**Product**
A six-axis palletizing robot with a carton gripper, complete with whatever it stands on.

**Who needs it and why**
- A rental firm that hires palletizing cells to packers for a season.
- Units move between sites, are run by changing crews, get bumped, and then wait in a store.
- Volume: 1,200 a year.

**Work**
- Carry 150 kg at the wrist, gripper included, so that heavier tools can be hired with it.
- Reach 3.2 m from the upright turning axis to the wrist.
- Set cartons down at any height from a pallet deck 150 mm above the floor to a layer at 2.2 m, between 1.2 and 2.0 m from the turning axis.
- Turn at least 150° either way, at 90°/s.
- Cartons measure 680 mm across the gripped sides and weigh up to 45 kg. Their tops may be unsealed.

**Site**
- Stand on a floor area of 1.25 m square. Supply lines may leave it, and overhang above 1.5 m is free.
- Whole unit no heavier than 2.2 t, for the firm's forklifts.
- Dry indoor halls with carton dust, 5 to 40 °C.

**Must fit**
- Tool face to ISO 9409-1-160-11-M12, for the firm's other tools.
- The firm's controller cabinet: 400 V three-phase servo outputs, 24 V for brakes and signals.
- Site air at 6 bar.

**Hire use**
- Overrunning the turning range at speed may damage one part at most, and site staff must be able to change it.
- With the drives dead but 24 V present, each joint can be freed on its own.
- Joint positions survive 12 months in store without a supply.
- A failed motor can be changed without drawing a new harness through the arm.

The designer's answer:

**What the pallet asks of the arm**

I start at the carton. The clamp's jaws end 710 mm below the tool face, and the wrist is 200 mm above that face. So the wrist works 910 mm above the layer, between 1,060 and 3,110 mm over the floor.

The shoulder sits 320 mm in front of the turning axis and 780 mm above the base. The lower arm is 1,280 mm. The forearm is 1,592.5 mm, raised 200 mm above the elbow, so elbow to wrist is 1,605 mm. Leaning 85°, the arm reaches 320 + 1,275 + 1,605 = 3,200 mm.

On the floor, the arm at 2.0 m could lift the wrist only about 15 mm above the top layer's position, too little to clear a carton. A stand 1,600 mm high removes that limit. At the pallet deck the wrist still gets out to 2.3 m. The stand has four 180 × 8 mm tubes, 720 mm apart. Tilted over a diagonal, the load of about 16 kN·m puts 16 / 1.02 = 16 kN in one tube, or 3 N/mm², so stiffness sets the size.

**Holding up the shoulder**

The payload alone loads the shoulder with 150 × 9.81 × 2.88 = 4.2 kN·m. With my estimates of the link masses, the stretched arm needs about 13. The motor could give 38 × 267 × 0.85 = 8.6 kN·m, but the reducer is rated for 7.0. The weight needs balancing.

A counterweight 0.6 m behind the joint would weigh 7,700 / (9.81 × 0.6) = 1,300 kg, which breaks the mass limit. A gas cylinder is lighter, but loses pressure in store. I take three nested steel springs in a swinging cylinder, together about 125 N/mm. They are compressed 129 mm with the arm upright and 328 mm at 85°, where they pull 41 kN on a lever of 187 mm: 7.7 kN·m.

The worst place is near 45° with the forearm level: 10.6 − 4.1 = 6.5 kN·m, against 7.0. The springs are coiled hot, shot-peened and preset, because their stress reaches an estimated 790 N/mm². Their fatigue life, from about 310 N/mm² upright to that peak, still needs a sum. The middle one is wound left-handed so that neighbouring coils can't interlock.

The lower arm hangs on one side of the frame, carried by the reducer's own bearings. A fork would widen the shoulder and shut in its motor. The elbow brings the forearm back to the centre plane, so the payload doesn't hang out beside the shoulder. The elbow needs about 4.6 kN·m, and its reducer is rated for 5.6.

**Turning, and hitting the stop**

The turning motor stands beside the axis and drives a hollow reducer through a 20:100 gear pair, 185:1 in all. This leaves a 78 mm bore for the supply lines. A motor on the axis would push them outside, where they would wind up.

The stretched arm has roughly 3,800 kg·m² of inertia. The peak of 7.85 kN·m accelerates it at 2.1 rad/s², so 90°/s takes about 0.8 s. The reducer's bearings take 20.6 kN·m of tilting, against about 15.7.

A 50 mm pin of 42CrMo4 hangs from the frame and meets a lug on the base. Peak torque gives 7.85 / 0.32 = 24.5 kN there and about 270 N/mm² in the pin, which it survives. A crash at speed bends it. One set screw holds it, and it sits 90 mm deep in the frame, from below, while the base's shoulder lies only about 15 mm under its tip. At 300 mm from the axis the pin would overlap that shoulder by about 10 mm, and a bent one would come out only with the arm lifted off its base. I therefore set it at 320 mm. Its inner side is then at 320 − 25 = 295 mm, and the shoulder with its oil plug ends at 289. With the arm turned 90° to the right, the pin drops past them into the bay under the plug, whose floor is 127 mm below the tip, and is taken out sideways.

A crash at 90°/s brings 0.5 × 3,800 × 1.57² = 4.7 kJ. With the motor still pushing, this bends the pin by an estimated 20° and puts its tip about 50 mm aside. The bay is about 150 mm wide, and the arm is turned until the tip hangs over it.

**A wrist with cables through it**

Motors at the elbow could drive the wrist through nested shafts, but these would fill the forearm. I put motors 5 and 6 in the wrist and lead their two cables through axis 4, which has a 48 mm bore. Axes 4 and 5 each have the same train of three spur stages, 100.2:1. It gives 13 × 100.2 × 0.94 = 1.22 kN·m, which holds the hand and 150 kg at about 0.8 m from the axis. With the clamp the load's centre is nearer than that. An eccentric axle under the last stage's pinion sets the play.

Axis 4 runs in two taper roller bearings about 230 mm apart. The elbow's 4.6 kN·m makes about 20 kN on each. Axis 5 has a 100 × 150 mm ball bearing in each cheek of a fork. Axis 6 has a small 121:1 reducer behind the ISO tool face, and its motor gives 0.62 kN·m rated through it.

Motor 6's lead lies in two loose turns round axis 5 and opens and closes like a clock spring as the hand tilts. The clamp's conduit runs outside along the forearm. It has slack for flange-down work only.

**Gripping an unsealed carton**

Suction on an open top lifts the flaps, so I grip the sides. The opening runs from 762 to 602 mm. Two 40 mm cylinders pull the jaw with 633 N each at 6 bar. With friction of 0.5 on two rubber pads this holds 2 × 0.5 × 1,267 = 1,267 N, against 441 N of carton. Profile rails guide the jaw, and floating couplings keep side load off the rods.

**Making 1,200 a year**

The eight main bodies are sand castings in ductile iron. The lower arm is a closed box of about 249 × 148 mm with 12 mm walls. Away from its openings, static stress in its middle is below 20 N/mm², so again stiffness rules, and aluminium of the same section would bend about 2.4 times as far. Welded boxes would need every seat, boss and stop block added by hand. Casting asks for draft, cored rooms and even walls. The stop lugs are much thicker than the walls beside them and need chills.

Aluminium covers, motor flanges and end shields are gravity die-cast. The motors' end covers have walls of only 3 mm, so these are pressure die-cast. Motor housings are extruded, flat plates laser-cut, round parts turned. Gears are 16MnCr5, hobbed and case-hardened.

Our mills don't take the welded stand. Its four seats are therefore cast in steel-filled epoxy against one setting plate.

I buy the reducers, bearings, seals, motor kits, brakes, resolvers, rails and cylinders. Three motor sizes serve six axes, with the pinion or reducer input straight on the motor's shaft.

**Putting it together, and changing things on site**

The stand comes first, then base and frame with reducer 1, then the lower arm. Elbow and forearm are built on the bench and hoisted on, and the wrist, also built on the bench, is then bolted to the forearm. The balancer is closed under a press and pinned to the arm. Harness, boards, oil and clamp follow.

Each of the ten lines at the frame has its own plug on one block, and each motor is held by four screws. Motors 1 to 5 unplug at the motor; motor 6 unplugs under the wrist cover. Six buttons release the brakes one at a time.

**Verdicts**

- Volume: not shown. The processes suit it, but the machine hours per robot have to be added up.
- Reach: met, 3.20 m at the 85° limit, with nothing to spare.
- Payload: not shown. The shoulder is tightest, at 6.5 of 7.0 kN·m, too close for estimated masses: these must be taken from the model, and the balancer strengthened if they come out higher. The working cycle is to be tested.
- Layer heights: met across the whole ring, with the lower arm at 80° of 85° at most and axis 3 at 64° of 70°.
- Turn: met, 170° either way. 90°/s needs 2,775 rpm at the motor: to be tested.
- Cartons: width met. Grip has 2.9 times the weight at friction 0.5; real board is to be tested.
- Floor: met, 1.1 m square, but the stand must be held down at its eight anchor holes. The anchors aren't in the model yet; their pull is to be calculated, and the firm asked whether the halls allow drilling. Mass: met, 1,895 kg by estimate. Forklift moves: not shown. The stand has no fork pockets; these must be added, or a lift under its upper beams proved, bumps included.
- Tool face: met, 11 × M12 on 160 mm round a 100 mm recess. Air: met, the grip is reckoned at 6 bar. Cabinet: the voltages fit; the firm must confirm 50 A peak and RS-422 for the angles.
- Dust and temperature: the six axes are sealed; to be tested.
- Overrun: to be tested. The pin is the part meant to yield. The force that it passes to the lug, the frame and the shoulder's reducer has to be worked out first. Site staff can change the pin with the arm in place and one screw to loosen, since it needs 90 mm to leave its seat and has 127; their swap of a bent one belongs to the test.
- Joint release and motor change: missed as yet. Buttons, plugs and screws allow both, but the arm must be propped first, since each brake comes off with its motor. This takes a sling from a hoist or forklift, beyond the joint concerned, which can also let a freed joint down; where it grips has to be worked out for each joint, the hand's included, and tested under load. The model has no holds for it.
- Storage: not shown. 2.6 Ah / 0.2 mA = 13,000 h, about 18 months, but the pack's self-discharge and ageing must be taken off, from its data sheet.

Some weak spots stay open. Axis 1's brake is cut to 36 N·m, and an emergency stop still puts about 7.4 kN·m through a reducer that bears 7.85. On estimates that is no proof: the brake's highest torque must be agreed with its maker. Shoulder and elbow have brakes of 40 N·m, since ones of 90 would give 24 and 22 kN·m even without the gears' friction, above the 17.5 and 14 that their reducers are rated to start and hold. With friction the smaller ones put 40 × 267 / 0.85 = 12.6 and 40 × 249 / 0.85 = 11.7 kN·m on the reducers. Without it they still hold 10.7 and 10.0, against the 6.5 and 4.6 that the arm needs, but it runs on further, and how far is to be measured. The last spur stage sees about 1,480 N/mm² on its flanks at peak, and these are hobbed, not ground; their life is to be calculated, and grinding added if it falls short. The conduit forbids whole turns of axes 4 and 6, so the controller must limit both. The fixed jaw, 24 mm thick with its pad, needs a gap beside each carton, and the moving jaw needs more to open; the firm must say whether its pallets allow that.

design.py (build123d, millimetres) builds the pieces and their assembly, and ends with product, the parts list, where each made piece names the folder of its shop programs. Its other words: bodies: what moves as one, the first standing still; joins: how the copies of a body hold; joints: a tree, each at 0 in the pose drawn; stops: copies that meet at the end of a range; loops: pins that close a linkage; couples: gears, screws, belts and cables; springs: their two ends; cables: drawn only; order: each copy with the way it comes from, and how far; show: about six seconds of the product at work; stands: false if it is held, hung or bolted down; mounted: what a wall, door or bench holds; yearly: how many are made in a year; spec: the ratings, loads, sizes and flows of such a product; drives: what moves each axis; tools: tool points with their payload; tolerances: datums, sizes and fits that matter, by piece. Part 1 of 5:

FILE: design.py
"""Six-axis robot, 150 kg at 3.2 m, on its pedestal, with a carton clamp.

Each link is drawn in its own frame: X forward, Y to the robot's left, Z up, with the lower arm upright and the forearm level.
"""

import math
from collections import defaultdict
from functools import cache
from typing import NamedTuple

from build123d import *


X, Y, Z, ORIGIN = Vector(1, 0, 0), Vector(0, 1, 0), Vector(0, 0, 1), Vector(0, 0, 0)

BASE_HEIGHT = 1600
SHOULDER_X, SHOULDER_Z, LOWER_ARM, ELBOW_RISE, FOREARM, HAND = 320, 780, 1280, 200, 1592.5, 200
POSE = (54.5, 33.5, 28.5, 0, 28, 54.5)
RANGES = ((-170, 170), (-65, 85), (-180, 70), (-300, 300), (-130, 130), (-360, 360))
SPEEDS = (100, 90, 90, 170, 120, 190)

# Shop sizes
DRAFT, LEAD_IN, PLAY, PRESS, BACKLASH = 1.5, 0.5, 0.04, 0.03, 0.06
# thread: pitch, clearance hole, and ISO 4762 head and key
METRIC = {3: (0.5, 3.4, 5.5, 2.5), 4: (0.7, 4.5, 7, 3), 5: (0.8, 5.5, 8.5, 4), 6: (1, 6.6, 10, 5), 8: (1.25, 9, 13, 6), 10: (1.5, 11, 16, 8),
          12: (1.75, 13.5, 18, 10), 16: (2, 17.5, 24, 14), 20: (2.5, 22, 30, 17), 24: (3, 30, 36, 19)}
FINE_PITCH = 1.5
TOOLING_HOLE = 9  # for the screws that hold a casting on the mill
FIT, BALL_FIT = 0.015, 0.01  # roller and ball bearings: m5 on the shaft, N7 in the housing, each ring against a shoulder
WARM_FITS = {40: 0.03, 52: 0.04}  # a ring in a motor's aluminium flange: P7, with a bearing of clearance C3
MAIN_FIT = 0.04  # the main bearings of axes 4 and 5: n6 and N7
MILLED_PLAY, GEAR_PLAY, TUBE_PRESS = 0.12, 0.01, 0.08  # a pilot in a milled bore; a ground pilot that centres a gear; a turned tube in its seat
NOSE = (2, 7)  # the taper that opens a seal's lip: its depth beyond the chamfer, and its length
WASHER = (13, 24, 2.5)  # ISO 7089, under M12 heads on aluminium
DIAMOND_LANDS, DIAMOND_PLAY, DIAMOND_ANGLE = {6: 1, 10: 2, 12: 2}, 0.05, 30  # a diamond dowel's head bears on two lands, and lets its hole lie 0.12 off either way across them
DIAMOND_PRESS = 0.02  # its ground shank is p6, in a hole of H7


# Features that two pieces share, or that the machines need


def spot(axis, level, u, v):
    """The point (u, v) of the plane across an axis: (y, z) across X, (x, z) across Y, (x, y) across Z."""
    return Vector(level, u, v) if abs(axis.X) > 0.9 else Vector(u, level, v) if abs(axis.Y) > 0.9 else Vector(u, v, level)


def polar(radius, angle, centre=(0, 0)):
    return centre[0] + radius * math.cos(math.radians(angle)), centre[1] + radius * math.sin(math.radians(angle))


def circle_of(count, pcd, start=0):
    return [polar(pcd / 2, start + 360 * k / count) for k in range(count)]


def four(u, v, radius=None, centre=(0, 0)):
    """The corners of a rectangle, with their radius if it has one."""
    return [(centre[0] + a * u, centre[1] + b * v) + ((radius,) if radius else ()) for a, b in ((1, 1), (-1, 1), (-1, -1), (1, -1))]


def on(axis, level, points):
    return [spot(axis, level, *p[:2]) for p in points]


def point(frame, p):
    return (frame * Pos(Vector(p))).position


def heading(frame, way):
    return point(frame, Vector(way).normalized()) - frame.position


def standing(at, way, across=None):
    return Plane(origin=at, x_dir=across, z_dir=way).location


class Holes(NamedTuple):
    """Holes from their mouths along a way. kind: drill, ream, or tap (d is then the thread, depth its length)."""

    points: list
    way: Vector
    d: float
    depth: float
    kind: str = "drill"
    fine: float = 0

    @property
    def pitch(self):
        return self.fine or METRIC[self.d][0]

    @property
    def drilled(self):
        if self.kind == "tap":
            return round(self.d - self.pitch + 0.01, 1), math.ceil(self.depth + 2 * self.pitch)
        return round(self.d - (0.2 if self.d <= 13 else 0.5) * (self.kind == "ream"), 1), self.depth

    def at(self, frame):
        return self._replace(points=[point(frame, p) for p in self.points], way=heading(frame, self.way))

    def solids(self):
        d, depth = self.drilled
        thread = [(self.d / 2, 0), (self.d / 2, self.depth), (d / 2, self.depth)][: {"drill": 1, "ream": 2, "tap": 3}[self.kind]]
        tool = turned([(0, 0), *thread, (d / 2, depth), (0, depth + 0.3 * d)])
        return [standing(p, self.way) * tool for p in self.points]

    def threads(self):
        return [{"male": False, "d": self.d, "pitch": self.pitch, "from": list(p), "to": list(p + self.way * self.depth)} for p in self.points]


class Bolting(NamedTuple):
    """Screws whose heads bear at the points, through a grip, into the next piece."""

    m: int
    length: int
    points: list
    way: Vector
    grip: float

    at = Holes.at

    @property
    def clear(self):
        return Holes(self.points, self.way, METRIC[self.m][1], self.grip)

    @property
    def tapped(self):
        return self.through(math.ceil(self.length - self.grip + 2 * METRIC[self.m][0]))

    def through(self, depth):
        return Holes([p + self.way * self.grip for p in self.points], self.way, self.m, depth, "tap")


def gauge_holes(way, *points):
    """Each joint has one on either link: a pin in one meets a dial gauge in the other, which gives the axis its zero."""
    return Holes([Vector(p) for p in points], way, 6, 10, "ream")


class Seat(NamedTuple):
    """A bore that is milled in a casting: from its floor out along a way; the casting is already open inside `open`."""

    floor: Vector
    way: Vector
    d: float
    height: float
    open: float
    lead: float = 0

    def at(self, frame):
        return self._replace(floor=point(frame, self.floor), way=heading(frame, self.way))

    def solids(self):
        r, h, c = self.d / 2, self.height, self.lead
        return [turned([(0, 0), (r, 0), *([(r, h - c), (r + c, h)] if c else [(r, h)]), (0, h)], self.floor, self.way)]


class Round(NamedTuple):
    """A turned piece: its outside and its bore as steps (diameter, from, to) along Z, with a chamfer on every edge that leads in. noses: where it enters a lip seal."""

    outside: list
    inside: list = ()
    chamfer: float = LEAD_IN
    noses: tuple = ()

    def contour(self, inner=False):
        steps, side, points = (self.inside, -1, []) if inner else (self.outside, 1, [])
        for k, (d, a, b) in enumerate(steps):
            for z, near, into in ((a, k - 1, 1), (b, k + 1, -1)):
                drop = side * (d - steps[near][0]) / 2 if 0 <= near < len(steps) else d
                c = min(self.chamfer, round(drop, 2)) if drop > 0.2 and d else 0
                deep, long = (c + NOSE[0], NOSE[1]) if z in self.noses and not inner else (min(c, drop), c)
                points += [(d / 2 - side * deep, z), (d / 2, z + into * long)][::into] if c else [(d / 2, z)]
        return [p for p, q in zip(points, [None, *points]) if not q or math.dist(p, q) > 1e-6]

    def section(self):
        bore = self.contour(True) or [(0, self.outside[0][1]), (0, self.outside[-1][2])]
        return outline(self.contour() + bore[::-1], Y)


class Gear(NamedTuple):
    module: float
    teeth: int
    shift: float
    start: float
    end: float
    thinned: float = BACKLASH  # off each tooth, in modules

    @property
    def pitch_radius(self):
        return self.module * self.teeth / 2

    @property
    def tip(self):
        return round(self.module * (self.teeth + 2 + 2 * self.shift), 2)

    def gap(self):
        """The section of the tooth space on +X: involute flanks of 20 degrees."""
        alpha = math.radians(20)
        base, root, top = self.pitch_radius * math.cos(alpha), self.tip / 2 - 2.25 * self.module, self.tip / 2 + 0.05 * self.module

        def flank(r, side):
            roll = math.acos(min(base / r, 1))
            tooth = (math.pi / 2 + 2 * self.shift * math.tan(alpha) - self.thinned) / self.teeth + math.tan(alpha) - alpha - math.tan(roll) + roll
            return Vector(*polar(r, side * math.degrees(math.pi / self.teeth - tooth)), self.start)

        low, out = max(base, root), Vector(top + self.module, 0, self.start)
        edges = [Edge.make_line(flank(root, -1), flank(root, 1))]
        for side in (1, -1):
            points = [flank(low + (top - low) * (k / 4) ** 1.5, side) for k in range(5)]
            edges += [Edge.make_three_point_arc(*points[::2]) if low == root else Edge.make_spline(points), Edge.make_line(points[-1], out)]
            edges += [Edge.make_line(flank(root, side), flank(low, side))] if low > root else []
        return Face(Wire(edges))


def arcs(corners, inset=0):
    """The corners (u, v, radius) of an outline, moved in by inset: the start, middle, end and signed radius of each one's arc."""
    points = [Vector(c[0], c[1]) for c in corners]
    sense = math.copysign(1, sum(a.cross(b).Z for a, b in zip(points, points[1:] + points[:1])))
    found = []
    for k, (p, corner) in enumerate(zip(points, corners)):
        a, b = (p - points[k - 1]).normalized(), (points[(k + 1) % len(points)] - p).normalized()
        turn = math.atan2(a.cross(b).Z, a.dot(b))
        side = math.copysign(1, turn)
        p = p + Z.cross(a + b) * (sense * inset / (1 + a.dot(b)))
        r = max(corner[2] - inset * side * sense, 1) if len(corner) > 2 else 0
        reach = r * math.tan(abs(turn) / 2)
        centre = p - a * reach + Z.cross(a) * (r * side)
        found.append((p - a * reach, centre + (p - centre).normalized() * r if r else p, p + b * reach, r * side))
    return found


def outline(corners, axis=Z, level=0, inset=0):
    """The sketch of an outline with rounded corners, across an axis."""
    bends = [[spot(axis, level, p.X, p.Y) for p in arc[:3]] for arc in arcs(corners, inset)]
    edges = []
    for before, (start, middle, end) in zip(bends[-1:] + bends, bends):
        edges += [Edge.make_line(before[2], start)] if (start - before[2]).length > 1e-6 else []
        edges += [Edge.make_three_point_arc(start, middle, end)] if (end - start).length > 1e-6 else []
    return Face(Wire(edges))


def round_rim(corners, inset, count, shift=0.5):
    """Evenly spaced points inside an outline, symmetric about the middle of its first side."""
    rim = outline(corners, inset=inset).outer_wire()
    first = rim.edges()[0].length / 2 / rim.length
    return [tuple(round(v, 1) for v in tuple(rim.position_at((first + (k + shift) / count) % 1))[:2]) for k in range(count)]


def taper(depth, draft=DRAFT):
    return abs(depth) * math.tan(math.radians(draft))


def pad(corners, axis, start, end, edge=0, inset=0, draft=DRAFT):
    """An outline drawn from start to end with draft, its far edge rounded."""
    with BuildPart() as body:
        if draft:
            loft([outline(corners, axis, start, inset), outline(corners, axis, end, inset + taper(end - start, draft))], ruled=True)
        else:
            extrude(outline(corners, axis, start, inset), end - start, dir=axis)
        if edge:
            fillet([e for e in body.edges() if abs(e.center().dot(axis) - end) < 1e-3], edge)
    return body.part


def prism(corners, axis, start, end, edge=0, inset=0):
    return pad(corners, axis, start, end, edge, inset, 0)


def turned(profile, at=ORIGIN, way=Z):
    """A profile (radius, height, corner radius) revolved about a way."""
    with BuildPart() as body:
        revolve(outline(profile, Y), Axis.Z)
    return standing(at, way) * body.part


def rod(d, start, end, at=ORIGIN, way=Z):
    return turned([(0, start), (d / 2, start), (d / 2, end), (0, end)], at, way)


def boss(d, start, end, at=ORIGIN, way=Z, edge=0, draft=DRAFT):
    return turned([(0, start), (d / 2, start), (d / 2 - taper(end - start, draft), end) + ((edge,) if edge else ()), (0, end)], at, way)


def hull(rows, axis, parting, sections=17):
    """A link's body, lofted through rows (place, u0, u1, v0, v1, corner radius); its sides lean in from v = parting by the draft."""
    rates = [[(q - p) / (b[0] - a[0]) for p, q in zip(a, b)] for a, b in zip(rows, rows[1:])]
    slopes = [rates[0], *([2 * p * q / (p + q) if p * q > 0 else 0 for p, q in zip(a, b)] for a, b in zip(rates, rates[1:])), rates[-1]]
    faces = []
    for i in range(sections):
        place = rows[0][0] + (rows[-1][0] - rows[0][0]) * i / (sections - 1)
        k = max(n for n in range(len(rows) - 1) if rows[n][0] <= place)
        h = rows[k + 1][0] - rows[k][0]
        t = (place - rows[k][0]) / h
        _, u0, u1, v0, v1, r = [(1 - t) ** 2 * ((1 + 2 * t) * a + t * h * p) + t * t * ((3 - 2 * t) * b + (t - 1) * h * q) for a, b, p, q in zip(rows[k], rows[k + 1], slopes[k], slopes[k + 1])]
        low, high = taper(parting - v0), taper(v1 - parting)
        faces.append(outline([(u1, parting), (u1 - high, v1, r), (u0 + high, v1, r), (u0, parting), (u0 + low, v0, r), (u1 - low, v0, r)], axis, place))
    with BuildPart() as body:
        loft(faces)
    return body.part


def cut(*features):
    """Takes solids, holes and seats out of the piece that is being built."""
    for drilled in (False, True):
        tools = [tool for feature in features if isinstance(feature, Holes) == drilled for tool in feature.solids()]
        if tools:
            add(tools, mode=Mode.SUBTRACT)


def oval(u, v, centre=(0, 0)):
    return four(u / 2, v / 2, min(u, v) / 2, centre)


def sector(inner, outer, first, last, centre=(0, 0), radius=5):
    return [(*polar(r, a, centre), radius) for r, a in ((inner, first), (outer, first), (outer, last), (inner, last))]


# Servo motors: the flange's face is z = 0 and the shaft points to +Z


class Motor(NamedTuple):
    name: str
    width: int
    pilot: int
    screw: tuple  # thread, length, distance from the middle
    flange: int
    housing: int
    shield: int
    cover: int
    stator: tuple  # outside, bore, stack
    tie: tuple
    front: tuple  # ball bearings: number, bore, outside, width
    rear: tuple
    seal: int
    end: tuple  # shaft end: diameter, reach
    brake: int
    torque: tuple  # rated, peak
    holds: int  # the brake's torque
    hub: int  # the brake's seat, which is also the rear bearing's shoulder


LARGE = Motor("Large", 150, 110, (10, 40, 63), 22, 200, 20, 53, (136, 96, 120), (68, 28), (6205, 25, 52, 15), (6204, 20, 47, 14), 40, (24, 55), 44, (38, 100), 40, 28)
MEDIUM = Motor("Medium", 120, 95, (8, 30, 50), 22, 160, 20, 45, (98, 60, 86), (53, 23), (6205, 25, 52, 15), (6204, 20, 47, 14), 40, (24, 21), 38, (13, 36), 22, 28)
SMALL = Motor("Small", 100, 80, (6, 25, 42), 19, 128, 18, 41, (80, 48, 60), (44, 19), (6203, 17, 40, 12), (6202, 15, 35, 11), 30, (16, 36), 34, (6, 18), 9, 22)
MOTORS = (LARGE, LARGE, LARGE, MEDIUM, MEDIUM, SMALL)
AXIS_1_BRAKE = 36  # N m: axis 1 holds no weight, and an emergency stop puts 7400 N m through its reducer, which bears 7850
MOTOR_CORNER, PILOT_HEIGHT, SPIGOT, SHAFT_SHOULDER, WINDING, AIR_GAP, GLUE_GAP, COVER_WALL, COVER_GRIP = 10, 9, 3, 10, 12, 0.8, 0.06, 3, 5
SCALLOP, SCALLOP_WALL = four(6.5, 13, 6, (0, 6.5)), [(-9.5, -9.5, 9), (5, -9.5, 9), (25, 10.5, 3), (-9.5, 20, 3)]
O_RING, O_GROOVE = 2.5, (2, 3.15, 2.5)  # cord; the groove's depth, width, and distance from the face
# The front bearing is locked: each of its rings lies between a shoulder and a circlip. A circlip's groove has a diameter and a width, its ring a thickness and a breadth
FRONT_SHOULDER, TRACK_START, MOTOR_TRACK_STEP = -3, 1, 0.1  # the seal's track is thinner than the bearing's seat, and passes the bearing untouched
BORE_CLIPS = {40: (42.5, 1.85, 1.75, 3.9), 52: (55, 2.15, 2, 4.7), 72: (75, 2.65, 2.5, 6.4)}  # DIN 472
SHAFT_CLIPS = {17: (16.2, 1.1, 1, 2.3), 25: (23.9, 1.3, 1.2, 3)}  # DIN 471
WAVE_ROOM, WAVES = 2, {47: (4, 0.6, 2.6, 155), 35: (3, 0.5, 2.6, 85)}  # the wave washer behind the floating rear bearing: waves, strip, free height, and N in its room
PHASE_LEADS = {LARGE: 3.6, MEDIUM: 2.6, SMALL: 2.6}  # over the insulation of each phase's lead: 4 mm2 in the large motor, 1.5 mm2 in the others
LEAD_WAY = 13
TIE_CHANNEL = 6  # the M5 tie bolts' channels are left as extruded, and may lie 0.5 off
RESOLVER_D, RESOLVER_LENGTH, RESOLVER_ROTOR, RESOLVER_BORE = 37, 22, 20, 10
PLUG_THREAD, PLUG_STUD, PLUG_RISE, PLUG_MOUTH, GLAND_MOUTH = 20, 8, 13, (23, 28), (19, 22)  # a mouth's diameter and reach
KEYS = {16: (5, 5, 3), 22: (6, 6, 3.5), 24: (8, 7, 4), 28: (8, 7, 4), 50: (8, 7, 4)}  # DIN 6885: width, height, depth in the shaft; the hollow shaft of 50 takes a small one
SHORT_KEY, LONG_KEY = 18, 32


def marks(m):
    """Where a motor's flange, housing, end shield and cover end."""
    return [-sum((m.flange, m.housing, m.shield, m.cover)[:k]) for k in (1, 2, 3, 4)]


def motor_screws(m):
    return Bolting(*m.screw[:2], on(Z, -m.flange, four(m.screw[2], m.screw[2])), Z, m.flange)


def tie_bolts(m):
    return Bolting(5, m.housing + m.shield + m.flange // 2 - 1, on(Z, marks(m)[2], four(*m.tie)), Z, m.housing + m.shield)


def motor_cover_screws(m):
    return Bolting(5, 12, on(Z, marks(m)[2] - COVER_GRIP, four(*m.tie[::-1])), Z, COVER_GRIP)


def brake_screws(m):
    return Bolting(5, 30, on(Z, marks(m)[2], circle_of(3, m.stator[0] - 15, 60)), Z, m.shield + SPIGOT)


def resolver_screws(m):
    return Bolting(3, 8, on(Z, marks(m)[2] - 3, circle_of(2, m.rear[2] + 11, 90)), Z, 3)


def lead_hole(m):
    return Holes([Vector(m.stator[0] / 2 - 9, 0, marks(m)[2])], Z, LEAD_WAY, m.shield + SPIGOT)


def plug_seat(m):
    return Vector(m.width / 2 + 3, 0, marks(m)[2] - 20)


def keyways(m):
    """The seat, middle and length of each key in a motor's shaft: the brake's, then the pinion's."""
    length = {LARGE: [LONG_KEY], MEDIUM: [], SMALL: [SHORT_KEY]}[m]
    return [(m.hub, marks(m)[1] + SPIGOT + m.brake / 2, SHORT_KEY), *((m.end[0], (SHAFT_SHOULDER + m.end[1]) / 2, n) for n in length)]


class ClipGroove(NamedTuple):
    """A circlip's groove in a seat or on a shaft along Z."""

    seat: float
    d: float
    start: float
    width: float

    def solids(self):
        r, mouth = self.d / 2, self.seat / 2 + math.copysign(0.5, self.seat - self.d)
        return [turned([(r, self.start), (mouth, self.start), (mouth, self.start + self.width), (r, self.start + self.width)])]


def clip_grooves(m):
    """In the flange, behind the front bearing; and on the shaft, before it."""
    _, bore, outside, width = m.front
    (d, wide, *_), (root, narrow, *_) = BORE_CLIPS[outside], SHAFT_CLIPS[bore]
    return ClipGroove(outside, d, FRONT_SHOULDER - width - wide, wide), ClipGroove(bore, root, FRONT_SHOULDER, narrow)


def octagon(m):
    half, side = m.width / 2 + 3, round(2 * m.screw[2] - (m.screw[0] * 0.75 + 1.5) * math.sqrt(2) - m.width / 2 - 3)
    return [(*c, 8) for c in ((half, -side), (half, side), (side, half), (-side, half), (-half, side), (-half, -side), (-side, -half), (side, -half))]


def fluted(m):
    """The extruded section: a square with a flute at each corner for the key, and two grooves in each side."""
    h, n, g = m.width / 2, m.screw[2] - m.screw[0] - 1, m.tie[1] - 9
    quarter = [(h, -g - 2), (h - 2, -g), (h, -g + 2), (h, g - 2), (h - 2, g), (h, g + 2), (h, n, 3), (n, n, 9), (n, h, 3)]
    return [(u * c - v * s, u * s + v * c, *r) for c, s in ((1, 0), (0, 1), (-1, 0), (0, -1)) for u, v, *r in quarter]


def flange_round(m):
    back = -m.flange - SPIGOT
    return Round([(m.stator[0] - PLAY, back, -m.flange), (m.width - 4, -m.flange, 0), (m.pilot - PLAY, 0, PILOT_HEIGHT)],
                 [(m.front[2] - WARM_FITS[m.front[2]], back, FRONT_SHOULDER), (m.seal - 4, FRONT_SHOULDER, 1.5), (m.seal, 1.5, PILOT_HEIGHT)])


def shield_round(m):
    _, front, back, _ = marks(m)
    seat = front + SPIGOT - m.rear[3] - WAVE_ROOM
    return Round([(m.width - 4, back, front), (m.stator[0] - PLAY, front, front + SPIGOT)],
                 [(RESOLVER_D, back, back + 2), (m.rear[1] + 11, back + 2, seat), (m.rear[2] + 2 * BALL_FIT, seat, front + SPIGOT)])


def pilot_chamfer(m):
    """The lead-in of a link's bore for the motor's O-ring."""
    return boss(m.pilot + 2, 0, 2, draft=45)


def rotor_seat(m):
    return 25 if m is SMALL else 32


def shaft_round(m):
    front, rear, tail = FRONT_SHOULDER - m.front[3], marks(m)[1] + SPIGOT, marks(m)[2] - RESOLVER_LENGTH
    socket = [(0, tail, PINION_SHANK[1]), (PINION_SHANK[0], PINION_SHANK[1], m.end[1])] if m is MEDIUM else ()
    return Round([(RESOLVER_BORE, tail, marks(m)[2]), (m.rear[1] + BALL_FIT, marks(m)[2], rear), (m.hub, rear, rear + m.brake), (rotor_seat(m), rear + m.brake, front),
                  (m.front[1] + BALL_FIT, front, TRACK_START), (m.front[1] - MOTOR_TRACK_STEP, TRACK_START, SHAFT_SHOULDER), (m.end[0], SHAFT_SHOULDER, m.end[1])], socket)


# Cycloidal reducers with their own main bearings: the case's seat is z = 0 and the output points to +Z


class Reducer(NamedTuple):
    axis: int
    ratio: int
    torque: int  # for 6000 hours at 15 rpm; it holds and starts 2.5 times that
    tilt: int  # the moment that its main bearings bear in work; twice that in an emergency stop
    body: int
    flange: tuple  # diameter, thickness
    back: int
    out: int
    carrier: int
    case_screws: tuple  # thread, length, count, circle
    carrier_screws: tuple  # thread, length, count, circle, grip
    input: tuple  # diameter, length from the motor's face
    kilos: tuple  # case, carrier


REDUCER_1 = Reducer(1, 37, 3140, 20600, 360, (436, 35), 40, 100, 310, (12, 55, 16, 400), (16, 55, 12, 260, 30), (140, 0), (36, 46))  # the stretched, loaded arm tilts it with 15,700 N m
REDUCER_2 = Reducer(2, 267, 7000, 15000, 330, (390, 32), 80, 70, 280, (12, 55, 20, 360), (16, 60, 16, 230, 35), (40, 165), (32, 62))
REDUCER_3 = Reducer(3, 249, 5600, 11000, 270, (325, 30), 65, 65, 230, (12, 50, 20, 298), (12, 50, 28, 190, 30), (40, 140), (19, 38))
REDUCER_6 = Reducer(6, 121, 780, 2150, 150, (190, 18), 33, 42, 120, (8, 30, 12, 171), (10, 25, 12, 76, 11), (26, 75), (4, 6))
SLEEVE_TOP, SLEEVE_BORE = -54, 106
CARRIER_6_DOWEL = Holes([spot(Z, REDUCER_6.out, 29, 0)], -Z, 6, 10, "ream")  # the pilot centres the tool flange, the screws' grip drives it, and one diamond dowel lets it fit one way
# Seats over 100 for reducers, motors and main bearings are ground in line, since the boring head ends at 100


def case_screws(r):
    m, length, count, pcd = r.case_screws
    return Bolting(m, length, on(Z, r.flange[1], circle_of(count, pcd, 180 / count)), -Z, r.flange[1])


def carrier_screws(r):
    m, length, count, pcd, grip = r.carrier_screws
    return Bolting(m, length, on(Z, r.out + grip, circle_of(count, pcd, 180 / count)), -Z, grip)


def case_seat(r, open_d):
    return Seat(Z * -(r.back + 2), Z, r.body, r.back + 2, open_d, 1)


def carrier_seat(r, open_d):
    return Seat(Z * r.out, -Z, r.carrier, 5, open_d, 1)


# Pedestal
PEDESTAL, TUBE, TUBE_WALL, TUBE_CORNER, PAD_SIZE, PAD_HEIGHT, PAD_AT = 900, 180, 8, 16, 200, 45, 280
# No mill here takes the welded pedestal, so its four seats are cast in steel-filled epoxy, all at once, against one ground setting plate
PAD_BAR, PAD_SEAT_D, SEAT_RESIN = 50, 160, 3
PAD_FLOOR = PAD_HEIGHT - SEAT_RESIN
FLOOR_PLATE, FLOOR_THICK, FLOOR_WINDOW, ANCHOR_HOLE = 1100, 20, 460, 26
ANCHORS = four(500, 300) + four(300, 500)
GUIDE_PIN, GUIDE_PINS = (20, 40), four(PAD_AT, PAD_AT)[::2]  # they locate two opposite feet on their pads
POST_AT, BEAM_TOP = (PEDESTAL - TUBE) / 2, BASE_HEIGHT - PAD_HEIGHT
POST_LENGTH = BEAM_TOP - TUBE - FLOOR_THICK
DUCT, DUCT_LENGTH, DUCT_Y, DUCT_START = (30, 100, 2), 1200, -382, 200  # it ends high enough for the cables to turn out along the floor
# The duct is a trough with a screwed lid, so the cables are laid in with their plugs on; the end screws also keep the slit ferrules in
LID_LEG, LID_PLAY, DUCT_SCREW_X, DUCT_SCREW_END, FERRULE_DEPTH = 20, 0.2, 18, 10, 18
TROUGH_LEG, LID_WIDTH = DUCT[0] - 2 * DUCT[2], DUCT[1] + 2 * DUCT[2] + LID_PLAY
DUCT_SCREWS = [Bolting(3, 6, on(Y, side * LID_WIDTH / 2, [(DUCT_SCREW_X, z) for z in (DUCT_SCREW_END, DUCT_LENGTH / 2, DUCT_LENGTH - DUCT_SCREW_END)]), Y * -side, DUCT[2] + LID_PLAY / 2) for side in (1, -1)]
DUCT_ON = Pos(PEDESTAL / 2, DUCT_Y, DUCT_START)

# Base
SOLE, SOLE_BOTTOM, SOLE_TOP, FOOT_D = [(*c, 30) for c in ((377, -290), (377, 290), (307, 360), (-307, 360), (-377, 290), (-377, -290), (-307, -360), (307, -360))], 22, 57, 150
BASE_BOLTS = [polar(400, 90 * k + a) for k in range(4) for a in (37.5, 52.5)]
BASE_DOME = [(0, 40), (352, 40), (326, 135, 22), (286, 150, 10), (282, 200, 10), (252, 206, 6), (236, 255), (233, 257), (232, 286, 3), (223, 286, 3), (220, 190, 6), (172, 190), (168, 195), (0, 195)]
BASE_ROOM = [(0, -1), (296, -1), (296, 10), (336, 21), (311, 122, 14), (270, 136, 14), (266, 176, 12), (175, 176, 8), (160, 160), (0, 160)]
BASE_CHEEK, BASE_CHEEK_TOP = (four(218, 357, 12), 50), (four(150, 340, 30), 140)
BASE_CHEEK_ROOM = [(four(185, 342, 20), 21), (four(132, 326, 24), 124)]
BASE_GATE = four(36, 14, 4, (0, SOLE_BOTTOM + 14))  # flat for the casting's gate
STOP_LUGS, STOP_LUG, STOP_LUG_TOP = [*range(-150, -119, 15), *range(-60, 151, 15)], four(26, 19, 6, (288, 0)), 196
TAIL, TAIL_END, TAIL_WALL = four(135, 91.5, 14, (0, 113.5)), -610, 12
TAIL_ROOM, TAIL_WINDOW = four(123, 79, 10, (0, 113.5)), four(100, 55, 15, (0, 113.5))
FIXED_STOP, FIXED_STOP_TOP = four(30, 20, 6, (-305, 0)), 250
SYNC_POST_X, SYNC_POST_TOP = -362, 298
SYNC_POST = four(14, 22, 4, (SYNC_POST_X, 0))
TUBE_1_SEAT, TUBE_1_SEAL, CABLE_WAY = 86, (90, 110, 12), 96
TUBE_1 = Round([(TUBE_1_SEAT + TUBE_PRESS, 160, 184), (TUBE_1_SEAL[0], 184, 404)], [(78, 160, 404)], 1, (404,))
EARTH_SCREW = Bolting(8, 12, [Vector(-80, 40, 158)], Z, 2)
TAIL_PLATE, TAIL_PLATE_THICK = four(130, 86, 10, (0, 113.5)), 4
TAIL_SCREWS = Bolting(6, 12, on(X, TAIL_END - TAIL_PLATE_THICK, [(y, z) for y in (-112, 0, 112) for z in (47, 180)]), X, TAIL_PLATE_THICK)
SOCKETS = {"Power socket": (50, 113.5, 50), "Signal socket": (-15, 113.5, 32), "Customer socket": (-68, 113.5, 32)}  # y, z, panel hole
SOCKET_ENDS, SOCKET_NUT = (22, 70), 6  # behind and before the panel; the nut's height
JUNCTION_BOX, JUNCTION_AT, JUNCTION_DEPTH = four(78, 87, 6), (-513, 135, 108), 66
JUNCTION_SCREWS = Bolting(6, 16, on(Z, 6, [(-66, 50), (66, -50)]), -Z, 6)
SOLE_NOTCH = [(-7, SOLE_BOTTOM - 1), (7, SOLE_BOTTOM - 1), (3, SOLE_BOTTOM + 12, 2), (-3, SOLE_BOTTOM + 12, 2)]
# Gearbox 1 drains from the sump under its reducer, through a rib, to the plug over a bay in the right cheek
DRAIN_MOUTH, SUMP, SUMP_FLOOR, DRAIN_D = Vector(0, -286, 170), Vector(0, -85, 175), 184, 15
DRAIN_BAY, DRAIN_BAY_Z, BASE_WALL = four(80, 60, 24, (0, -348)), (156, 88), 15
DRAIN_WAY = (SUMP - DRAIN_MOUTH).normalized()
DRAIN_RIB, DRAIN_RIB_WIDTH = [(7, 148), (45, 148, 20), (115, 160), (137, 160), (137, 182), (7, 182)], 40
BASE_PLUG = Holes([DRAIN_MOUTH], DRAIN_WAY, 24, 26, "tap", FINE_PITCH)
BASE_DRAIN = [Holes([DRAIN_MOUTH + DRAIN_WAY * 29], DRAIN_WAY, DRAIN_D, 175), Holes([Vector(SUMP.X, SUMP.Y, SUMP_FLOOR)], -Z, DRAIN_D - 1, 8)]

# Frame
SKIRT_BOTTOM, FRAME_FLOOR, CHEEK_Y = 290, 400, -30
SHOULDER = (SHOULDER_X, SHOULDER_Z)
SKIRT = [(0, SKIRT_BOTTOM), (240, SKIRT_BOTTOM), (240, 352, 8), (228, 362, 6), (226, FRAME_FLOOR, 12), (0, FRAME_FLOOR)]
GEAR_ROOM_1 = [(0, 320), (168, 320), (168, 342), (204, 342, 8), (204, 382, 12), (0, 382)]
DRUM = [(0, CHEEK_Y), (220, CHEEK_Y), (217, 50, 120), (184, 130, 8), (0, 130)]
DRUM_RECESS = [(0, 95), (110, 95), (114, 78, 4), (160, 78, 12), (168, 140), (0, 140)]
DRUM_BOSS, DRUM_BOSS_Y = polar(134, 41, SHOULDER), 100
LEG, LEG_Y = [(70, 380, 20), (250, 380, 30), (498, 660, 30), (320, 800, 30), (112, 760, 30)], 124
LEG_POCKET = [(458, 640, 7), (325, 640, 7), (325, 492, 7)]
LEG_HOLLOWS = [([(92, 415, 14), (256, 415, 14), (470, 656, 5), (124, 720, 5)], 68), ([(96, 419, 12), (252, 419, 12), (303, 477, 12), (303, 700, 5), (128, 700, 5)], 112)]
REAR_WEB, REAR_WEB_Y = [(-40, 385, 12), (150, 385, 12), (190, 850, 12), (125, 830, 30), (5, 650, 60), (-40, 560, 40)], (84, 120)
BOARD_BOX, BOARD_BOX_Y = [(300, 655, 12), (100, 655, 25), (-88, 402, 15), (-62, 372, 15), (170, 376, 40), (315, 445, 20)], (100, 240)
BOARD_RECESS, RECESS_FLOOR = [(284, 639, 10), (108, 639, 12), (-28, 455, 12), (-28, 404, 10), (190, 404, 20), (298, 455, 12)], 132
HARNESS_WINDOW = (30, 456, 84)  # x, z, diameter
POWER_TRUNK, LARGE_CABLE = 22, 17  # axes 1 to 3 have cores of 4 mm2; a motor's cable has four of them and five pairs
# What passes the window's seal: x and z off its middle, diameter
PASSES = {"Power socket": (2, -24, POWER_TRUNK), "Signal socket": (-19, -22, 10), "Customer socket": (24, -18, 12), "motor 1": (-29, -1, LARGE_CABLE), "motor 2": (-22, 20, LARGE_CABLE), "bundle": (8, 16, 36)}
SYNC_LUG = [(275, 960, 5), (290, 1008, 8), (378, 1008, 8), (420, 940, 5)]
FRONT_LUG = [(*polar(200, -34.5, SHOULDER), 5), (*polar(300, -34.5, SHOULDER), 5), (410, 545, 5)]
REAR_LUG, LUG_Y = sector(205, 295, 146.5, 162, SHOULDER), 30
STOP_NOSE = [([(190, -66, 6), (366, -42, 34), (366, 42, 34), (190, 66, 6)], 366), ([(258, -56, 6), (394, -38, 30), (394, 38, 30), (258, 56, 6)], 480)]
# The pin stands so far out that, with axis 1 at -90, it drops past the base's shoulder and oil plug into the drain bay
STOP_PIN_X, STOP_PIN_D, STOP_SEAT_Z, STOP_SCREW_Z, STOP_SCREW_LENGTH = 320, 50, (STOP_NOSE[0][1], 456), 427, 35
STOP_PIN = Round([(42, 215, 230), (STOP_PIN_D - PLAY, 230, STOP_SEAT_Z[1])], chamfer=1)  # 270 N/mm2 with axis 1's peak torque on it; a crash at speed bends it, and it is changed
STOP_DIMPLE = Holes([Vector(STOP_PIN_D / 2, 0, STOP_SCREW_Z)], -X, 10.5, 3)
TRUNNION = Vector(-349, -194, 625)
TRUNNION_ARM = [(-60, 380, 8), (-235, 380, 20), (-275, 470, 30), (-275, 530), (-285, 535), (-285, 715), (-240, 715, 20), (-170, 500, 80)]
BRACKET_FACE, BRACKET_GAP, TRUNNION_ARM_WIDTH = -285, 142, 46
SHELF, SHELF_BOTTOM = [(-245, -4, 10), (-245, -382, 20), (-70, -382, 40), (110, -185, 20), (0, -4, 10)], 358
MOTOR_1_ANGLE, MOTOR_1_Z, MOTOR_2_Y = 148, 404, 95
PINION_1, CENTRE_GEAR = Gear(2.5, 20, 0, 35, 61), Gear(2.5, 100, 0, SLEEVE_TOP - 24, SLEEVE_TOP)
MOTOR_1_AT = polar(PINION_1.pitch_radius + CENTRE_GEAR.pitch_radius, MOTOR_1_ANGLE)
PINION_1_BLANK = Round([(42, SHAFT_SHOULDER, PINION_1.start), (PINION_1.tip, PINION_1.start, PINION_1.end)], [(LARGE.end[0] - PRESS, SHAFT_SHOULDER, PINION_1.end)])
CENTRE_BLANK = Round([(CENTRE_GEAR.tip, CENTRE_GEAR.start, SLEEVE_TOP), (156, SLEEVE_TOP, SLEEVE_TOP + 4)],
                     [(210, CENTRE_GEAR.start, SLEEVE_TOP - 10), (SLEEVE_BORE, SLEEVE_TOP - 10, SLEEVE_TOP), (140, SLEEVE_TOP, SLEEVE_TOP + 4)])
CENTRE_CIRCLE = 123
CENTRE_SCREWS = Bolting(8, 20, on(Z, SLEEVE_TOP - 10, circle_of(6, CENTRE_CIRCLE)), Z, 10)
# The pilot centres the gear, the screws' grip drives it, and one diamond dowel, pressed into the gear, clocks it
CENTRE_DOWEL = Holes([spot(Z, SLEEVE_TOP, *polar(CENTRE_CIRCLE / 2, 30))], -Z, 6, 10, "ream")
REDUCER_1_AT, REDUCER_2_AT = standing(Z * SKIRT_BOTTOM, -Z, X), standing(spot(Y, CHEEK_Y, *SHOULDER), -Y, X)
MOTOR_1_ON, MOTOR_2_ON = standing(spot(Z, MOTOR_1_Z, *MOTOR_1_AT), -Z, -Y), standing(spot(Y, MOTOR_2_Y, *SHOULDER), -Y, -X)
# Oil: gearbox 1 is filled from above, and the ledge round its gear room drains at the skirt; gearbox 2 has a plug below and above its motor
FRAME_PLUGS = [Holes([Vector(*polar(241, 90), 312)], -Y, 24, 20, "tap", FINE_PITCH), Holes([Vector(*polar(150, -100), FRAME_FLOOR)], -Z, 24, 22, "tap", FINE_PITCH),
               Holes([Vector(326, 78, 645), Vector(SHOULDER_X, 78, 913)], -Y, 24, 28, "tap", FINE_PITCH)]
OIL_WAY = Holes([Vector(0, 240, 308)], Vector(0, *polar(1, 150)), 8, 76)  # from the skirt's plug up to the gear room's floor

# In the frame's recess
BOARD, BOARD_AT, BOARD_THICK, STANDOFF = (100, 140), (206, 582), 1.6, 10
BOARD_HOLES, BOARD_PLUGS = four(44, 64), {"bus": (42, -46), "resolvers": (0, -58), "battery": (42, 28)}
BATTERY, BATTERY_AT = (36, 56, 24), (110, 572)
# The harness block's sockets face the window. Each line has a latched plug of its own: its middle (y, z) and its hood's size along y and z
BLOCK, BLOCK_TOP, BLOCK_FOOT, BLOCK_FOOT_THICK = four(15, 55, 3, (193, 472)), 238, four(29, 40, 4, (211, 478)), 6
BLOCK_FACE, HOOD_LENGTH = BLOCK[1][0], 45
BLOCK_PLUGS = {"Customer socket": (150, 438, 18, 24), "Power socket": (186, 440, 46, 44), "Signal socket": (224, 434, 20, 24),
               "motor 6": (145, 472, 18, 20), "motor 5": (168, 478, 20, 22), "motor 4": (192, 478, 20, 22), "motor 1": (224, 470, 26, 30),
               "tool": (156, 508, 20, 24), "motor 3": (190, 510, 26, 30), "motor 2": (224, 506, 26, 30)}
BLOCK_SCREWS = Bolting(5, 16, on(Y, RECESS_FLOOR + BLOCK_FOOT_THICK, [(220, z) for z in (450, 506)]), -Y, BLOCK_FOOT_THICK)
# Board cover, and the brake release buttons in its window
BOARD_COVER_TOP, WINDOW, WINDOW_AT, COVER_PLUG_AT, BUTTON_PITCH = 256, (26, 112), (140, 488), (145, 607), 16
COVER_BOSSES, COVER_BOSS_TOP, LABEL_PAD = {(66, 570): 28, (66, 512): 16, (61, 413): 28, (-16, 413): 28}, BOARD_COVER_TOP + 7, four(30, 24, 4, (248, 468))
GASKET, GASKET_FITTED = 2, 1.6
BOARD_COVER_RIM = BOARD_BOX_Y[1] + GASKET_FITTED
BOARD_COVER_SCREWS = Bolting(6, 16, on(Y, BOARD_COVER_RIM + 6, round_rim(BOARD_BOX, 8, 7)), -Y, 6 + GASKET_FITTED)
# The unit's flange is screwed to the collar from behind, on a gasket
BOARD_COVER_WALL, RELEASE_BRIM, RELEASE_FLANGE = 5, 12, 4
RELEASE_FACE = BOARD_COVER_TOP - BOARD_COVER_WALL - GASKET_FITTED
RELEASE_RIM = oval(WINDOW[0] + 2 * RELEASE_BRIM, WINDOW[1] + 2 * RELEASE_BRIM, WINDOW_AT)
RELEASE_SCREWS = Bolting(4, 12, on(Y, RELEASE_FACE - RELEASE_FLANGE, four(19.3, 24, centre=WINDOW_AT) + four(0, 62.3, centre=WINDOW_AT)[1:3]), Y, RELEASE_FLANGE + GASKET_FITTED)

# Lower arm: rows are z, rear and front x, outer and inner y, corner radius
ARM_PARTING, ARM_OUTSIDE = -245, -305
ARM_ROWS = [(-20, -160, 160, -298, -122, 30), (130, -112, 212, -298, -122, 30), (260, -54, 232, -298, -132, 30), (420, -36, 222, -298, -149, 30),
            (600, -38, 211, -298, -150, 30), (800, -42, 206, -298, -150, 30), (980, -66, 200, -298, -150, 30), (1130, -122, 184, -298, -150, 30), (1290, -150, 150, -298, -150, 30)]
ARM_ROOM_ROWS = [(70, -70, 150, -284, -152, 20), (160, -66, 200, -286, -148, 20), (260, -40, 219, -286, -148, 20), (420, -24, 210, -286, -161, 20),
                 (600, -26, 199, -286, -162, 20), (800, -30, 194, -286, -162, 20), (1025, -62, 184, -286, -162, 20)]
ARM_RIB_ROWS = [(z, front - 20, front + rise, ARM_PARTING - 8, ARM_PARTING + 8, 4) for (z, _, front, *_), rise in zip(ARM_ROWS, (6, 6, 6, 6, -3))]
ARM_HUB = [(0, -95), (156, -95), (187, -128, 30), (190, ARM_PARTING), (188, ARM_OUTSIDE, 22), (0, ARM_OUTSIDE)]
ARM_HEAD = [(0, -200), (164, -200), (166, ARM_PARTING), (164, ARM_OUTSIDE, 22), (0, ARM_OUTSIDE)]
HUB_RECESS = [(0, -126), (90, -126), (96, -135), (135, -135), (140, -175, 20), (156, -310), (0, -310)]
HEAD_RECESS = [(0, -239), (72, -239), (77, -245), (112, -245), (130, -310), (0, -310)]
HEAD_STEP = [(0, -210), (230, -210, 8), (236, -140), (0, -140)]
ARM_GATE = four(30, 20, 18, (0, ARM_PARTING))  # flat for the casting's gate
ARM_NECK, ARM_NECK_Y = [(-46, 990, 20), (182, 990, 20), (168, 1130, 60), (150, 1215, 20), (-122, 1215, 20), (-106, 1130, 60)], (-285, -224, -163)
ARM_PASSAGE = four(55, 20, 12, (35, -267))
ARM_WINDOWS, ARM_WINDOW, WINDOW_SEAT = [(60, 785), (66, 556)], (54, 80), -152
FRONT_WINDOW, FRONT_WINDOW_AT, FRONT_SEAT = (40, 52), (-218, 665), 206
ARM_BOSSES, ARM_BOSS_Y = four(70, 74, centre=ARM_WINDOWS[1]), -140
DAMPER, DAMPER_STUD = (40, 20), 14
SHOULDER_BLOCK, SHOULDER_BLOCK_Y, SHOULDER_DAMPER_Y = (240, 300, 56, 76), (-140, 14), -10
BLOCK_FOOT_Y, BLOCK_FLARE = -74, 24  # the block widens to its foot
BLOCK_GUSSET = [(four(34, 12, 8, (172, 238)), -146), (four(10, 5, 4, (150, 238)), -56)]
BLOCK_RIB, BLOCK_RIB_Y = [(-90, 255, 20), (250, 104, 20), (250, 274, 20), (-90, 425, 20)], (-140, -170)  # under the block, from wall to wall: 145 N/mm2 with axis 2's peak torque
ELBOW_BLOCK, ELBOW_BLOCK_Y, ELBOW_DAMPER_Y = (180, 228, -78, -54), (-215, -149), -172
GAUGE_3_ANGLE = -67.5
BELOW_ELBOW = Vector(0, 0, LOWER_ARM)

# Balancer: along Z from the trunnions' axis to the eye
EYE_RADIUS, BALANCER_TILT = 190, math.degrees(math.atan2(SHOULDER_Z - TRUNNION.Z, SHOULDER_X - TRUNNION.X))
EYE_AT = polar(EYE_RADIUS, 180 + BALANCER_TILT)
EAR_FACE = -93  # from the middle of the eye; it is sunk so that the boring head reaches both ears
EAR_Y = TRUNNION.Y + EAR_FACE
EAR = [(0, -112), (48, -112, 10), (52, ARM_PARTING), (50, EAR_Y), (0, EAR_Y)]
EYE_SLOT, EYE_SLOT_HALF = [(64, -170), (-90, -170), (-90, 170), (3, 170), (22, 56, 20), (58, 34, 24), (58, -60, 24)], 24
BALANCER_SKIN = [(0, -150), (152, -150), (152, -118, 8), (135, -104, 10), (135, 370, 26), (78, 370), (74, 378), (0, 378)]
BALANCER_BACK, BALANCER_FRONT, SPRING_SEAT, GUIDE_D = -150, 378, 356, 80

BUSH, JOURNAL_D, JOURNAL_ENDS, JOURNAL_LEAD = (50, 55), 50 - PLAY, (BRACKET_GAP - 0.5, 185), 1.5
JOURNAL_BUSH, JOURNAL_SEAL, JOURNAL_CAP = 40, (50, 58, 4), (55, 6)  # each journal's bush lies between a seal and a cap
BRACKET_WIDTH = JOURNAL_SEAL[2] + JOURNAL_BUSH + JOURNAL_CAP[1]
BALANCER_LID, BALANCER_LID_THICK = [(*p, 40) for p in circle_of(8, 316, 22.5)], 12
BALANCER_FLATS = 140  # the rear flange clears the wheel that grinds the journals
LID_SCREWS = Bolting(10, 30, on(Z, BALANCER_BACK - BALANCER_LID_THICK, circle_of(8, 278, 22.5)), Z, BALANCER_LID_THICK)
# The rod runs in two bushes behind a wiper; piston and springs press the rear one with 0.6 N/mm2
GUIDE_ENDS, GUIDE_BUSH, WIPER = (230, 390), 60, (50, 60, 7)
WIPER_AT = GUIDE_ENDS[1] - WIPER[2]
GUIDE_LAND = GUIDE_ENDS[0] + GUIDE_BUSH, WIPER_AT - GUIDE_BUSH
GUIDE = Round([(70, GUIDE_ENDS[0], 346), (GUIDE_D - PLAY, 346, BALANCER_FRONT), (136, BALANCER_FRONT, GUIDE_ENDS[1])],
              [(BUSH[1], GUIDE_ENDS[0], GUIDE_LAND[0]), (52, *GUIDE_LAND), (BUSH[1], GUIDE_LAND[1], WIPER_AT), (WIPER[1], WIPER_AT, GUIDE_ENDS[1])])
GUIDE_SCREWS = Bolting(8, 25, on(Z, GUIDE_ENDS[1], circle_of(4, 112, 45)), -Z, 12)
# The rod's pieces are measured from the middle of the eye
ROD_D, ROD_ENDS, EYE_WIDTH, EYE_BEARING = 50, (-598, -90), 42, (35, 72, 28)
ROD_FLATS, ROD_LEAD = (46, 14), (0.5, 2)  # across the spanner flats, and their length; the taper that enters the bush
EYE_STUD = (27, 2, 60)  # thread, pitch, length: the springs' whole swing gives it 25 N/mm2 of amplitude
CIRCLIP_GROOVE = BORE_CLIPS[EYE_BEARING[1]][:2]
EYE = [(-25, -90), (25, -90), (25, -62, 20), (48, -22, 40), (48, 48, 48), (-48, 48, 48), (-48, -22, 40), (-25, -62, 20)]
PISTON_SCREW = Bolting(20, 60, [Z * -622], Z, 24)
# Outside, wire, active coils and hand. Together they pull 16 kN with the arm upright,
# and give axis 2 4.1 kN m at 45 degrees and 7.7 kN m (41 kN) at 85. Their bars are coiled hot, tempered, shot-peened and preset, and see 790 N/mm2 at most
SPRINGS = {"Outer spring": (244, 26, 7, "right"), "Middle spring": (184, 20, 9.5, "left"), "Inner spring": (136, 15, 13, "right")}
# Each spring is centred at both ends on a step of its own: in a recess of the housing's front wall, and on a spigot of the piston
SPRING_FACE, SPRING_STEP, RECESS_PLAY, SPIGOT_PLAY, PISTON_D, PISTON_ENDS = -612, 10, 3, 2, 238, (-642, -584)
SETBACKS = {name: SPRING_STEP * (2 - k) for k, name in enumerate(SPRINGS)}
BALANCER_ROOM = [(0, -151), (125, -151), (125, 300), *(((SPRINGS[name][0] + RECESS_PLAY) / 2, SPRING_SEAT - back - wall) for name, back in SETBACKS.items() for wall in (SPRING_STEP, 0)), (0, SPRING_SEAT)]
PISTON_STEPS = [PISTON_ENDS[0], *(SPRING_FACE - back for back in SETBACKS.values()), PISTON_ENDS[1]]
PISTON = Round(list(zip([PISTON_D, *(outside - 2 * wire - SPIGOT_PLAY for outside, wire, *_ in SPRINGS.values())], PISTON_STEPS, PISTON_STEPS[1:])),
               [(32, PISTON_ENDS[0], -622), (22, -622, ROD_ENDS[0]), (ROD_D + 0.1, ROD_ENDS[0], PISTON_ENDS[1])], 1)
SPRING_FREE, EYE_RING_END = 600, EYE_BEARING[2] / 2
EYE_PIN = Round([(80, EAR_FACE - 8, EAR_FACE), (42 - PLAY, EAR_FACE, -EYE_RING_END), (35 + FIT, -EYE_RING_END, EYE_RING_END), (35 - PLAY, EYE_RING_END, 50)], chamfer=1)
# The inner ear's ring stands on a bored floor, 2 proud of the cast slot: the pin's stack ends on it, and on no cast face
EAR_RING, EAR_RING_AT, EAR_CORE = (35, 40, 30), EYE_SLOT_HALF - 2, 34
EYE_SPACER = Round([(42, EYE_RING_END, EAR_RING_AT - 0.2)], [(35.2, EYE_RING_END, EAR_RING_AT - 0.2)])
EYE_PIN_SCREW = Bolting(8, 20, [Vector(-31, 0, EAR_FACE - 8)], Z, 8)
EYE_PIN_ON = standing(spot(Y, TRUNNION.Y, *EYE_AT), Y, X)
BRACKET = [(64, -88), (64, 88), (34, 88, 4), (34, 50, 10), (-52, 50, 48), (-52, -50, 48), (34, -50, 10), (34, -88, 4)]
BRACKET_SCREWS = Bolting(16, 55, on(X, 34, [(y, TRUNNION_ARM_WIDTH / 2) for y in (-72, 72)]), X, 30)
BRACKETS_ON = [standing(TRUNNION + Y * side * BRACKET_GAP, Y * side, X) for side in (1, -1)]

# Spur train of axes 4 and 5, along Z from the motor's face
PINION, INPUT_WHEEL = Gear(1.5, 18, 0.3, MEDIUM.end[1], 38, 0.03), Gear(1.5, 78, -0.3, 23, 37, 0.03)
INPUT_PINION, WHEEL = Gear(2, 17, 0.3, 61, 83, 0.03), Gear(2, 90, -0.3, 62, 82, 0.03)
IDLER, OUTPUT = Gear(3, 19, 0.3, 22, 61, 0.005), Gear(3, 83, -0.3, 24, 60, 0.005)
STAGES = [(OUTPUT, IDLER), (WHEEL, INPUT_PINION), (INPUT_WHEEL, PINION)]
SPUR_PEAK = 2400  # N m at the output, to which the drive is held: 1480 N/mm2 on the last stage's flanks, and 1060 at the rated torque
TRAIN_FLOOR, TRAIN_SPLIT, TRAIN_ROOF, TRAIN_BACK, TRAIN_RIM = 21, 66, 84, 107, 14
PINION_SHANK, CROSS_PIN = (15, -4), (4, 24, 15)
PINION_BLANK = Round([(PINION_SHANK[0] - 0.025, PINION_SHANK[1] + 1, PINION.start), (PINION.tip, PINION.start, PINION.end)])  # it slides in, and is bonded and pinned
INPUT_BEARING, INPUT_SEAT, INPUT_HUB_END, INPUT_CONE = (17, 40, 13.25), 24, 45, 85
INPUT_BLANK = Round([(INPUT_BEARING[0] + FIT, 9, TRAIN_FLOOR), (INPUT_SEAT, TRAIN_FLOOR, INPUT_HUB_END), (29, INPUT_HUB_END, INPUT_PINION.start),
                     (INPUT_PINION.tip, INPUT_PINION.start, INPUT_PINION.end), (23, INPUT_PINION.end, INPUT_CONE), (INPUT_BEARING[0] + FIT, INPUT_CONE, 97)])
INPUT_WHEEL_BLANK = Round([(INPUT_WHEEL.tip, INPUT_WHEEL.start, INPUT_WHEEL.end), (44, INPUT_WHEEL.end, INPUT_HUB_END)], [(INPUT_SEAT - PRESS, INPUT_WHEEL.start, INPUT_HUB_END)])
# The idler shaft is hollow and runs on two needle cages; its wheel is shrunk on, which closes the bore under it to the cage's size
NEEDLES, THRUST_WASHER, IDLER_SEAT, IDLER_END, SHRINK, CLOSING = (30, 35, 27), (30, 47, 1), 50, 82.8, 0.07, 0.04
NEEDLE_LAND = IDLER.start + NEEDLES[2] + 0.4, IDLER_END - NEEDLES[2] - 0.4
IDLER_BLANK = Round([(IDLER.tip, IDLER.start, IDLER.end), (IDLER_SEAT, IDLER.end, IDLER_END)],
                    [(NEEDLES[1], IDLER.start, NEEDLE_LAND[0]), (31, *NEEDLE_LAND), (NEEDLES[1] + CLOSING, NEEDLE_LAND[1], IDLER_END)])
WHEEL_BLANK = Round([(70, IDLER.end, WHEEL.start), (WHEEL.tip, WHEEL.start, WHEEL.end)], [(IDLER_SEAT - SHRINK, IDLER.end, WHEEL.end)])
# Its axle is eccentric: a key through the cover turns it until the last stage has no play at its tightest place, and a screw then clamps it to the cover
AXLE_D, AXLE_SEAT, ECCENTRIC = 25, 15, 0.2
AXLE_END, AXLE_RACE = TRAIN_ROOF + AXLE_SEAT, (TRAIN_FLOOR + 0.1, TRAIN_ROOF - 0.1)
AXLE_BLANK = Round([(AXLE_D - GEAR_PLAY, TRAIN_FLOOR - AXLE_SEAT + 0.5, AXLE_RACE[0]), (NEEDLES[0] + 2 * ECCENTRIC + 0.15, *AXLE_RACE), (AXLE_D - GEAR_PLAY, AXLE_RACE[1], AXLE_END)], chamfer=0.3)
SEAL_WASHER, AXLE_KEY, AXLE_SOCKET = (10.7, 16, 1.5), 6, (AXLE_END - 29, AXLE_END - 16)
AXLE_SCREW = Bolting(10, 20, [Z * (TRAIN_BACK + SEAL_WASHER[2])], -Z, TRAIN_BACK + SEAL_WASHER[2] - AXLE_END)
INPUT_KEY_AT, IDLER_KEY_AT, DOWEL = 34, 71.5, (6, 16)
INPUT_EASED = (2.5, 12)  # at assembly the input shaft is held so far aside and out of its cup, while the idler's wheel passes its outer cone
# DIN 988 shims, picked at assembly to set each pair of bearings
INPUT_SHIM, SPINDLE_SHIM, TILT_SHIM = (28, 40, 0.5), (140, 170, 1), (100, 120, 0.5)


def train_axes(angles):
    """Where the idler, the input shaft and the motor stand."""
    axes = [(0, 0)]
    for (wheel, pinion), angle in zip(STAGES, angles):
        axes.append(polar(wheel.pitch_radius + pinion.pitch_radius, angle, axes[-1]))
    return axes[1:]


# Elbow housing
TRAIN_4_X, TRAIN_4_ANGLES, ELBOW_FACE, MOTOR_3_Y = -165, (14, -31, 85), -150, -50
TRAIN_4 = standing((TRAIN_4_X, 0, ELBOW_RISE), -X, Y)
ON_AXIS_4 = Z * ELBOW_RISE
BARREL = [(0, -180), (120, -180), (118, 110, 40), (128, 140, 20), (128, 205, 4), (0, 205)]
BARREL_ROOM = [(0, -190), (101, -190), (101, -89), (88, -89), (88, -45), (103, -30, 10), (103, 110, 10), (88, 132), (88, 150), (0, 150)]
BARREL_RAILS, RAIL_TOP = [four(165, 17, 10, (-15, y)) for y in (-52, 52)], 326
BARREL_PAD_X = 171
BARREL_PAD = four(32, 72, 10, (BARREL_PAD_X, 0))
